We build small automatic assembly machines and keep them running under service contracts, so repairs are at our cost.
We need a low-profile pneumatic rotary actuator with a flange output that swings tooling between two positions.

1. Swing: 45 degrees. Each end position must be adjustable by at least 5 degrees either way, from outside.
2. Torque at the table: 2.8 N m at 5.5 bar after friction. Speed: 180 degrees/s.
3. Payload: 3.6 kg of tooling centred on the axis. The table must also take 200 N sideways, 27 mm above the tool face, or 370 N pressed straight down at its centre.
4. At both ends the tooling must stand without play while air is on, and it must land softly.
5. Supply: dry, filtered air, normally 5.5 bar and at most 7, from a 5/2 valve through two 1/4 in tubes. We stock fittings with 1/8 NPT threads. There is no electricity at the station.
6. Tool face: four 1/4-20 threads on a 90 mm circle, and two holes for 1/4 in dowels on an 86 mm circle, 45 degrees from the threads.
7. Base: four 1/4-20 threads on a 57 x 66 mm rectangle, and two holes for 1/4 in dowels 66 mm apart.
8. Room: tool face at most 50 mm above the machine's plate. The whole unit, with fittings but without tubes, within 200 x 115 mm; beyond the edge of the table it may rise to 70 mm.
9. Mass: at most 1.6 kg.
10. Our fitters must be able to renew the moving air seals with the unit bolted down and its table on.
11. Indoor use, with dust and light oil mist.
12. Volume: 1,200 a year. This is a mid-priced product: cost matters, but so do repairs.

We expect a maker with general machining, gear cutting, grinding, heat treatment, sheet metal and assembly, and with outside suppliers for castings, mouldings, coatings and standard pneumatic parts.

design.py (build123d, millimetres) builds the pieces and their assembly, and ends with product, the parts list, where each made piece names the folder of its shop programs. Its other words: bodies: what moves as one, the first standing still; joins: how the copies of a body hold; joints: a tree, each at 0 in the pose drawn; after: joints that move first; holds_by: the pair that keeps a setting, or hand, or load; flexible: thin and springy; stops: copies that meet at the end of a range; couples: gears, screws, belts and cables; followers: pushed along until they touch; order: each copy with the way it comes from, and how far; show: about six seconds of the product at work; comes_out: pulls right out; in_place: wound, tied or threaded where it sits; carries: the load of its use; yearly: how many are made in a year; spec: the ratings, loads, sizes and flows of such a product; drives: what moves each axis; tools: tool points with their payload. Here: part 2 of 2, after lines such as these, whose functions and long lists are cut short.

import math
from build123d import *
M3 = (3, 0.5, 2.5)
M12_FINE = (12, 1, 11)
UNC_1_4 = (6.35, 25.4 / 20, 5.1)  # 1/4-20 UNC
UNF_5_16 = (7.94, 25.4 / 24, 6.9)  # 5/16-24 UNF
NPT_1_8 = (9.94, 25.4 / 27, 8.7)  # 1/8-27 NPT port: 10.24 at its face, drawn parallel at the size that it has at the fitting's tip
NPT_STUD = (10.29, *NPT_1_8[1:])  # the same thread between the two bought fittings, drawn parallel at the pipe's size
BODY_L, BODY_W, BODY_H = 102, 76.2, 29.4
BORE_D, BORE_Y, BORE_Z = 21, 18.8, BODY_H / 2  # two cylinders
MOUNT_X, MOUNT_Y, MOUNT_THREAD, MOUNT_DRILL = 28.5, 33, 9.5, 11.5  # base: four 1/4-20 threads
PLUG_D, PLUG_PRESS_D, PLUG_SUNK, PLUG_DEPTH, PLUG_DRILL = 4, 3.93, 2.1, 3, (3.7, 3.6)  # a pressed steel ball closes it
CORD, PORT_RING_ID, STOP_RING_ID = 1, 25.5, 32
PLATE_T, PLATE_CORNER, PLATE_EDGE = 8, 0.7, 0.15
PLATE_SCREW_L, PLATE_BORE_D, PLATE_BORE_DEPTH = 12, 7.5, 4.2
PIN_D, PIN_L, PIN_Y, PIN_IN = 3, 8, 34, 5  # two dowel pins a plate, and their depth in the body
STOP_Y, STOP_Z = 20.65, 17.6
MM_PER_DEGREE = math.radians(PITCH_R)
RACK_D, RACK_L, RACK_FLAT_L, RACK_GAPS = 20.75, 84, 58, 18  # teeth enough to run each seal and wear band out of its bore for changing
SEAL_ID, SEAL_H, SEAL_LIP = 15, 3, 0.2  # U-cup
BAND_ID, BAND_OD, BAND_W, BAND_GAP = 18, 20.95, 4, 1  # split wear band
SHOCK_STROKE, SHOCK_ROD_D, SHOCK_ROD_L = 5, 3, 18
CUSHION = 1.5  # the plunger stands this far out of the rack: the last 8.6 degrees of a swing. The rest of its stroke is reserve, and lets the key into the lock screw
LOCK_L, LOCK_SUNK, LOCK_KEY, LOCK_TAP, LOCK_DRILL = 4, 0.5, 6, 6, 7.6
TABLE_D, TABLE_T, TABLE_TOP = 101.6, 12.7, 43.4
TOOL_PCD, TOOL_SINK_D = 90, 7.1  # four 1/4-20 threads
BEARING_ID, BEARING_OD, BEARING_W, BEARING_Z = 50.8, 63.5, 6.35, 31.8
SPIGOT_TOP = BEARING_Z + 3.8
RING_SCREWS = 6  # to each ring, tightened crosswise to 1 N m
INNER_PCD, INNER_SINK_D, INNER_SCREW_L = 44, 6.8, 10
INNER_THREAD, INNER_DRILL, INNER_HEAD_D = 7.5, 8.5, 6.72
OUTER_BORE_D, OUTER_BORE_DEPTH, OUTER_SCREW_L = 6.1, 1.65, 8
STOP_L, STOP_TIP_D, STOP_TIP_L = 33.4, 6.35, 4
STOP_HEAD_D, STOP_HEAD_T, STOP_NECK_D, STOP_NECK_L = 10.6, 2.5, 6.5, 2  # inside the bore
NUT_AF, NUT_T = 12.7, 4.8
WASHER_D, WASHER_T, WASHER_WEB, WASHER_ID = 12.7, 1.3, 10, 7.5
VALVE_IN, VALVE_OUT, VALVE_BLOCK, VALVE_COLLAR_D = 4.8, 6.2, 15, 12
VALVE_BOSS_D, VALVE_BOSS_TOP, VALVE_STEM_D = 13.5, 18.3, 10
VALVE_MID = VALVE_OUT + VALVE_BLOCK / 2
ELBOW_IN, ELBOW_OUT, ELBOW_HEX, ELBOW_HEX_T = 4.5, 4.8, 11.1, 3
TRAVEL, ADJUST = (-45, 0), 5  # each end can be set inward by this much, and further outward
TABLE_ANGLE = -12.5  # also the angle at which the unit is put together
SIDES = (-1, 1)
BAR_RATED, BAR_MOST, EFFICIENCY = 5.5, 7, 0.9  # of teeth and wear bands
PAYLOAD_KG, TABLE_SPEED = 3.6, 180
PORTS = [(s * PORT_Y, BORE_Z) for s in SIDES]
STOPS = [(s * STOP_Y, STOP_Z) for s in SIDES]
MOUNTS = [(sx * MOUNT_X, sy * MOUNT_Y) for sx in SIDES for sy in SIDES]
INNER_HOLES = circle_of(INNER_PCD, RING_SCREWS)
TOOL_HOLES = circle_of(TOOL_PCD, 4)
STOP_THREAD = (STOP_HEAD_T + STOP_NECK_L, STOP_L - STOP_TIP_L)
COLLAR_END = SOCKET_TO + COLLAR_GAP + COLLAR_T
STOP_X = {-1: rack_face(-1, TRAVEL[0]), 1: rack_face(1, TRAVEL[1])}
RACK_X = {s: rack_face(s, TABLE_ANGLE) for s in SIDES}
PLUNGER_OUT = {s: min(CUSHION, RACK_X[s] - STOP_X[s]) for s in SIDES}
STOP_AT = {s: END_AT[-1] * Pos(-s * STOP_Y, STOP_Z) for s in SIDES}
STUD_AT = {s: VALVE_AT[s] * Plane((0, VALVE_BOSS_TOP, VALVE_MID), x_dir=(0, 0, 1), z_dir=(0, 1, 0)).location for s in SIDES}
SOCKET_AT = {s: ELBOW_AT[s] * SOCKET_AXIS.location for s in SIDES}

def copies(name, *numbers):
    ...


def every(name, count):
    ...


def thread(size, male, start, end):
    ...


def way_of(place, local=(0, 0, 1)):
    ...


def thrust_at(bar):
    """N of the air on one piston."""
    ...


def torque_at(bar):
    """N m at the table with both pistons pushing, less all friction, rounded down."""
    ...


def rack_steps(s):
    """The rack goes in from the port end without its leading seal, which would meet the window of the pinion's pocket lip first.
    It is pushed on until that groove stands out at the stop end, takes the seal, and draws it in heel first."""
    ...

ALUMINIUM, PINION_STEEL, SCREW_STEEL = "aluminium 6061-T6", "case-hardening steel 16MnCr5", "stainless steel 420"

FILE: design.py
RACK_STEEL = RING_STEEL = "alloy steel 42CrMo4"  # tempered to 30 HRC, as sold
BEARING = "thin section bearing 50.8 x 63.5 x 6.35, four-point, preloaded, sealed both sides, greased, 3 kN static radial"
SHOCK = "low-speed hydraulic shock absorber cartridge 10 x 28, 5 mm stroke, 300 N at 30 mm/s, 1 kN at most, spring return, for pressure chambers to 7 bar"
THREAD_SEAL = "thread sealing washer 5/16 in, steel with a bonded nitrile lip"
FLOW_CONTROL = "right-angle flow control valve 1/8 NPT, meter-out, 10 bar"
ELBOW = "push-in elbow 1/8 NPT, 1/4 in tube, swivelling, 10 bar"
TUBE = "polyurethane air tube 1/4 in, 10 bar"
SWING = [TRAVEL[0] - TABLE_ANGLE, TRAVEL[1] - TABLE_ANGLE]
RACK_NAME = {-1: "front rack", 1: "rear rack"}
PLUNGER_NAME = {-1: "front plunger", 1: "rear plunger"}
STOP_NAME = {-1: "front stop", 1: "rear stop"}
NUT_NAME = {-1: "front nut", 1: "rear nut"}
NUMBER = {-1: 1, 1: 2}
STOP_DEGREES = 360 / UNF_5_16[1]  # of a stop screw or its nut, to the mm
STOP_IN = ADJUST * MM_PER_DEGREE * STOP_DEGREES
STOP_BACK = {s: (-BODY_L / 2 - STOP_X[s] + STOP_HEAD_T) * STOP_DEGREES for s in SIDES}  # until its head meets the plate
NUT_OFF = {s: (STOP_X[s] - STOP_L + BODY_L / 2 + PLATE_T + WASHER_T) * STOP_DEGREES for s in SIDES}

# Air, 2 to 7 bar from the machine's 5/2 valve; there are no electrics.
# Blue tube: front flow control, port end of the front bore, front gallery, riser, stop end of the rear bore: the table turns clockwise.
# Red tube: rear flow control, port end of the rear bore, rear gallery, stop end of the front bore: the table turns anticlockwise.
# At each end one rack rests on its stop screw while the other still pushes, which takes up the backlash.
# The flow controls set the racks' 31 mm/s; each shock absorber halves that before its rack lands.
# Teeth, bores, wear bands and seals are packed with PTFE grease at assembly, and again with each seal kit.
product = {
    "name": "Pneumatic rotary table, twin rack, 45 degrees",
    "yearly": 1200,
    "pieces": {
        "Body": {"folder": "body", "material": ALUMINIUM, "finish": "#8f8154 anodised aluminium",
                 "threads": [thread(M3, False, (x, y, SPIGOT_TOP), (x, y, SPIGOT_TOP - INNER_THREAD)) for x, y in INNER_HOLES]
                 + [thread(UNC_1_4, False, (x, y, 0), (x, y, MOUNT_THREAD)) for x, y in MOUNTS]},
        "Stop plate": {"folder": "stop_plate", "material": ALUMINIUM, "finish": "#8e8468 anodised aluminium",
                       "threads": [thread(UNF_5_16, False, (x, y, 0), (x, y, PLATE_T)) for x, y in STOPS]},
        "Port plate": {"folder": "port_plate", "material": ALUMINIUM, "finish": "#8e8468 anodised aluminium",
                       "threads": [thread(NPT_1_8, False, (x, y, 0), (x, y, PLATE_T)) for x, y in PORTS]},
        "Table": {"folder": "table", "material": ALUMINIUM, "finish": "#958a66 anodised aluminium",
                  "threads": [thread(UNC_1_4, False, (x, y, 0), (x, y, TABLE_T)) for x, y in TOOL_HOLES]},
        "Pinion": {"folder": "pinion", "material": PINION_STEEL, "finish": "ground steel"},
        "Piston rack": {"folder": "piston_rack", "material": RACK_STEEL, "finish": "steel",
                        "threads": [thread(M12_FINE, False, (0, 0, 0), (0, 0, LOCK_TAP))]},
        "Inner ring": {"folder": "inner_ring", "material": RING_STEEL, "finish": "blackened steel"},
        "Outer ring": {"folder": "outer_ring", "material": RING_STEEL, "finish": "blackened steel"},
        "Stop screw": {"folder": "stop_screw", "material": SCREW_STEEL, "finish": "stainless steel",
                       "threads": [thread(UNF_5_16, True, (0, 0, STOP_THREAD[0]), (0, 0, STOP_THREAD[1]))]},
        "Bearing inner race": {"bought": BEARING, "material": "bearing steel", "finish": "ground steel", "grams": 16},
        "Bearing outer race": {"bought": BEARING, "material": "bearing steel", "finish": "ground steel", "grams": 17.9},
        "Bearing balls": {"bought": BEARING, "material": "steel balls in a brass cage", "finish": "brass", "grams": 5},
        "Bearing seal": {"bought": BEARING, "material": "rubber NBR", "finish": "black rubber", "grams": 0.4},
        "Inner ring screw": {"bought": f"ISO10642 M3x{INNER_SCREW_L}"},
        "Outer ring screw": {"bought": f"ISO7380 M3x{OUTER_SCREW_L}"},
        "Plate screw": {"bought": f"ISO4762 M4x{PLATE_SCREW_L}"},
        "Passage plug": {"bought": f"BALL {PLUG_D}"},
        "Dowel pin": {"bought": f"ISO2338 {PIN_D}x{PIN_L}"},
        "Bore O-ring": {"bought": f"nitrile O-ring {PORT_RING_ID} x {CORD}, laid in a shaped seat", "material": "rubber NBR", "finish": "black rubber", "grams": 0.08},
        "Crossover O-ring": {"bought": f"nitrile O-ring {STOP_RING_ID} x {CORD}, laid in a shaped seat", "material": "rubber NBR", "finish": "black rubber", "grams": 0.1},
        "Piston seal": {"bought": f"pneumatic U-cup piston seal {SEAL_ID} x {BORE_D} x {SEAL_H}, nitrile, 10 bar", "material": "rubber NBR", "finish": "black rubber", "grams": 0.5},
        "Wear band": {"bought": f"split piston wear band {BORE_D}, 1.5 x {BAND_W}", "material": "acetal (POM)", "finish": "white plastic", "grams": 0.5, "flexible": True},
        "Shock absorber": {"bought": SHOCK, "material": "steel", "finish": "blackened steel", "grams": 13},
        "Shock plunger": {"bought": SHOCK, "material": "hardened steel", "finish": "chrome", "grams": 1},
        "Shock lock screw": {"bought": f"hollow lock screw M12x1, {LOCK_L} long, hexagon socket {LOCK_KEY}", "material": "steel", "finish": "blackened steel", "grams": 2.4,
                             "threads": [thread(M12_FINE, True, (0, 0, 0), (0, 0, LOCK_L))]},
        "Lock nut": {"bought": "hexagon lock nut 5/16-24 UNF", "material": "stainless steel 304", "finish": "stainless steel", "grams": 4,
                     "threads": [thread(UNF_5_16, False, (0, 0, 0), (0, 0, NUT_T))]},
        "Sealing washer": {"bought": THREAD_SEAL, "material": "zinc steel", "finish": "zinc steel", "grams": 0.5},
        "Sealing washer lip": {"bought": THREAD_SEAL, "material": "rubber NBR", "finish": "black rubber", "grams": 0.06},
        "Flow control stem": {"bought": FLOW_CONTROL, "material": "brass", "finish": "nickel", "grams": 17,
                              "threads": [thread(NPT_1_8, True, (0, 0, VALVE_OUT - 2), (0, 0, -VALVE_IN))]},
        "Flow control body": {"bought": FLOW_CONTROL, "material": "aluminium", "finish": "black paint", "grams": 8,
                              "threads": [thread(NPT_STUD, False, (0, VALVE_BOSS_TOP, VALVE_MID), (0, VALVE_BOSS_TOP - ELBOW_IN - 3, VALVE_MID))]},
        "Elbow stud": {"bought": ELBOW, "material": "brass", "finish": "brass", "grams": 8,
                       "threads": [thread(NPT_STUD, True, (0, 0, ELBOW_OUT), (0, 0, -ELBOW_IN))]},
        "Elbow body": {"bought": ELBOW, "material": "pbt", "finish": "#d6d3ca plastic", "grams": 3.5},
        "Elbow collar": {"bought": ELBOW, "material": "pom", "finish": "#f0561a plastic", "grams": 0.3},
        "Thread tape": {"bought": "PTFE thread seal tape", "material": "PTFE", "finish": "white plastic", "grams": 0.03, "flexible": True},
        "Blue tube": {"bought": TUBE, "material": "TPU", "finish": "#66759a plastic", "grams": 0.5},
        "Red tube": {"bought": TUBE, "material": "TPU", "finish": "#7c3a48 plastic", "grams": 0.5},
        "Label": {"bought": "self-adhesive polyester label 2 x 1 in", "material": "PET", "finish": "white plastic", "grams": 0.2},
    },
    "bodies": {
        "housing": ["Body-1"],
        "table": ["Table-1", "Pinion-1", "Outer ring-1", "Bearing outer race-1", "Bearing balls-1", *every("Bearing seal", 2), "Dowel pin-5", *every("Outer ring screw", RING_SCREWS)],
        **{RACK_NAME[s]: [f"Piston rack-{n}", f"Shock absorber-{n}", f"Shock lock screw-{n}",
                          *copies("Piston seal", 2 * n - 1, 2 * n), *copies("Wear band", 2 * n - 1, 2 * n)] for s, n in NUMBER.items()},
        **{PLUNGER_NAME[s]: [f"Shock plunger-{n}"] for s, n in NUMBER.items()},
        **{STOP_NAME[s]: [f"Stop screw-{n}"] for s, n in NUMBER.items()},
        **{NUT_NAME[s]: [f"Lock nut-{n}"] for s, n in NUMBER.items()},
    },
    "joins": [["Pinion-1", "Table-1", "press"], ["Label-1", "Body-1", "glue"],
              *[[pin, "Body-1", "press"] for pin in every("Dowel pin", 4)], ["Dowel pin-5", "Outer ring-1", "press"], ["Passage plug-1", "Body-1", "press"],
              *[[screw, "Body-1", "glue"] for screw in every("Inner ring screw", RING_SCREWS)],
              *[[screw, "Table-1", "glue"] for screw in every("Outer ring screw", RING_SCREWS)],
              *[[f"Shock lock screw-{n}", f"Piston rack-{n}", "glue"] for n in (1, 2)],
              # The collet of a push-in fitting bites the tube, and lets go when its collar is pressed
              ["Blue tube-1", "Elbow collar-1", "clamp"], ["Red tube-1", "Elbow collar-2", "clamp"]],
    "joints": [
        {"name": "table", "type": "hinge", "on": "housing", "moves": "table", "at": [0, 0, BEARING_Z + BEARING_W / 2], "axis": [0, 0, 1], "range": SWING},
        *[{"name": RACK_NAME[s], "type": "slide", "on": "housing", "moves": RACK_NAME[s], "at": [RACK_X[s] + RACK_L / 2, s * BORE_Y, BORE_Z], "axis": [-s, 0, 0],
           "range": [a * MM_PER_DEGREE for a in SWING]} for s in SIDES],
        *[{"name": PLUNGER_NAME[s], "type": "slide", "on": RACK_NAME[s], "moves": PLUNGER_NAME[s], "at": [RACK_X[s], s * BORE_Y, BORE_Z], "axis": [-1, 0, 0],
           "range": [CUSHION - PLUNGER_OUT[s] - SHOCK_STROKE, CUSHION - PLUNGER_OUT[s]]} for s in SIDES],
        *[{"name": STOP_NAME[s], "type": "screw", "on": "housing", "moves": STOP_NAME[s], "at": list(STOP_AT[s].position), "axis": [1, 0, 0], "pitch": UNF_5_16[1],
           "range": [STOP_BACK[s], STOP_IN], "after": {NUT_NAME[s]: -360}, "holds_by": [f"Lock nut-{n}", f"Sealing washer-{n}"]} for s, n in NUMBER.items()],
        *[{"name": NUT_NAME[s], "type": "screw", "on": STOP_NAME[s], "moves": NUT_NAME[s], "at": list(STOP_AT[s].position), "axis": [1, 0, 0], "pitch": UNF_5_16[1],
           "range": [NUT_OFF[s], 0], "comes_out": True} for s in SIDES],
    ],
    "couples": [{"follows": RACK_NAME[s], "drive": "table", "ratio": MM_PER_DEGREE, "between": [f"Piston rack-{n}", "Pinion-1"]} for s, n in NUMBER.items()],
    "followers": [{"joint": PLUNGER_NAME[s], "between": [f"Shock plunger-{n}", f"Stop screw-{n}"], "toward": 1} for s, n in NUMBER.items()],
    "stops": [{"joint": "table", "at": SWING[n - 1], "between": [f"Piston rack-{n}", f"Stop screw-{n}"]} for n in (1, 2)]
    + [{"joint": STOP_NAME[s], "at": STOP_BACK[s], "between": [f"Stop screw-{n}", "Stop plate-1"]} for s, n in NUMBER.items()],
    "drives": [{"joint": "table", "by": ["Body-1", "Piston rack-1"], "rated": torque_at(BAR_RATED), "peak": torque_at(BAR_MOST), "speed": TABLE_SPEED, "brake": False}],
    "tools": [{"on": "Table-1", "at": [0, 0, TABLE_TOP], "payload_kg": PAYLOAD_KG}],
    "carries": [{"on": ["Table-1"], "newtons": 370}],
    "order": [
        {"put": ["Body-1"]},
        {"put": ["Passage plug-1"], "from": [0, 0, 1], "travel": 15},
        {"group": "outer ring and dowel", "steps": [{"put": ["Outer ring-1"]}, {"put": ["Dowel pin-5"], "from": [0, 0, -1], "travel": 12}]},
        {"put": ["@outer ring and dowel"], "from": [0, 0, 1], "travel": 20},
        {"put": ["Bearing inner race-1", "Bearing outer race-1", "Bearing balls-1", *every("Bearing seal", 2)], "from": [0, 0, 1], "travel": 20},
        {"put": ["Inner ring-1"], "from": [0, 0, 1], "travel": 20},
        {"put": every("Inner ring screw", RING_SCREWS), "from": [0, 0, 1], "travel": 20},
        # A rack with a piston at each end cannot pass the pinion, so the racks go in before the table
        *[step for s in SIDES for step in rack_steps(s)],
        # The table lies face down on the press's platen, which stops the pinion flush; retaining compound fills the spline.
        {"group": "table and pinion", "steps": [{"put": ["Table-1"]}, {"put": ["Pinion-1"], "from": [0, 0, -1], "travel": 20}]},
        # Setting pins in the timing holes hold the racks, their port ends 8 (front) and 10 (rear) under the body's end, until the table is screwed on.
        {"put": ["@table and pinion"], "from": [0, 0, 1], "travel": 40},
        {"put": every("Outer ring screw", RING_SCREWS), "from": [0, 0, -1], "travel": 45},
        {"put": copies("Dowel pin", 1, 2) + every("Crossover O-ring", 2), "from": [-1, 0, 0], "travel": 15},
        {"group": "stop end", "steps": [{"put": ["Stop plate-1"]}, {"put": every("Stop screw", 2), "from": [1, 0, 0], "travel": 40}]},
        {"put": ["@stop end"], "from": [-1, 0, 0], "travel": 25},
        {"put": copies("Plate screw", 1, 2, 3, 4, 5), "from": [-1, 0, 0], "travel": 20},
        {"put": copies("Dowel pin", 3, 4) + every("Bore O-ring", 2), "from": [1, 0, 0], "travel": 15},
        {"put": ["Port plate-1"], "from": [1, 0, 0], "travel": 20},
        {"put": copies("Plate screw", 6, 7, 8, 9, 10), "from": [1, 0, 0], "travel": 20},
        *[{"put": [f"Sealing washer-{n}", f"Sealing washer lip-{n}"], "from": [-1, 0, 0], "travel": 30} for n in (1, 2)],
        {"put": every("Lock nut", 2), "from": [-1, 0, 0], "travel": 30},
        *[{"put": [f"Flow control stem-{n}", f"Flow control body-{n}"], "from": [1, 0, 0], "travel": 20} for n in (1, 2)],
        *[step for s, n in NUMBER.items() for step in (
            {"group": f"elbow {n}", "steps": [{"put": [f"Elbow stud-{n}", f"Elbow body-{n}", f"Elbow collar-{n}"]}, {"put": [f"Thread tape-{n}"], "in_place": "wound"}]},
            {"put": [f"@elbow {n}"], "from": way_of(STUD_AT[s]), "travel": 12})],
        {"put": ["Blue tube-1"], "from": way_of(SOCKET_AT[-1]), "travel": 20},
        {"put": ["Red tube-1"], "from": way_of(SOCKET_AT[1]), "travel": 20},
        {"put": ["Label-1"], "from": [0, -1, 0], "travel": 20},
    ],
    "show": [{"move": {"table": SWING[1]}, "seconds": 0.6},
             *[{"move": {"table": angle}, "seconds": seconds} for angle, seconds in
               ((SWING[1], 0.4), (SWING[0], 0.8), (SWING[0], 0.6), (SWING[1], 0.8), (SWING[1], 0.6), (SWING[0], 0.8), (SWING[0], 0.6), (0, 0.8))]],
    "spec": {
        "grams": 1400,
        "size": [None, TABLE_D, None],
        "mates": [["Table-1", f"PCD {TOOL_PCD}"], ["Table-1", "1/4-20"], ["Body-1", "1/4-20"], ["Port plate-1", "1/8 NPT"]],
        "flows": [{"of": "air", "bar": BAR_MOST, "in": list((SOCKET_AT[s] * Pos(0, 0, COLLAR_END)).position), "out": [-BODY_L / 2 + 2, -s * (BORE_Y - 6), BORE_Z - 3], "bore": 2} for s in SIDES],
        "work": [{"drive": "front rack", "by": "fluid", "out": "table", "travel": TRAVEL[1] - TRAVEL[0], "newtons": 1000 * torque_at(BAR_RATED), "rated": round(2 * thrust_at(BAR_RATED))}],
        "loads": [{"on": "Table-1", "newtons": 200, "way": [0, 1, 0], "at": [0, 0, TABLE_TOP + 27]},
                  {"on": "Stop screw-1", "newtons": round(2 * thrust_at(BAR_MOST)), "way": [-1, 0, 0], "at": [STOP_X[-1], -STOP_Y, STOP_Z]},  # both racks on one stop
                  {"on": "Pinion-1", "newtons": round(2 * thrust_at(BAR_MOST)), "way": [1, 0, 0], "at": [0, 0, BORE_Z]},  # there, both push the pinion the same way
                  {"joint": "table", "newton_metres": torque_at(BAR_MOST)}, {"in": "Body-1", "bar": BAR_MOST}],
    },
}
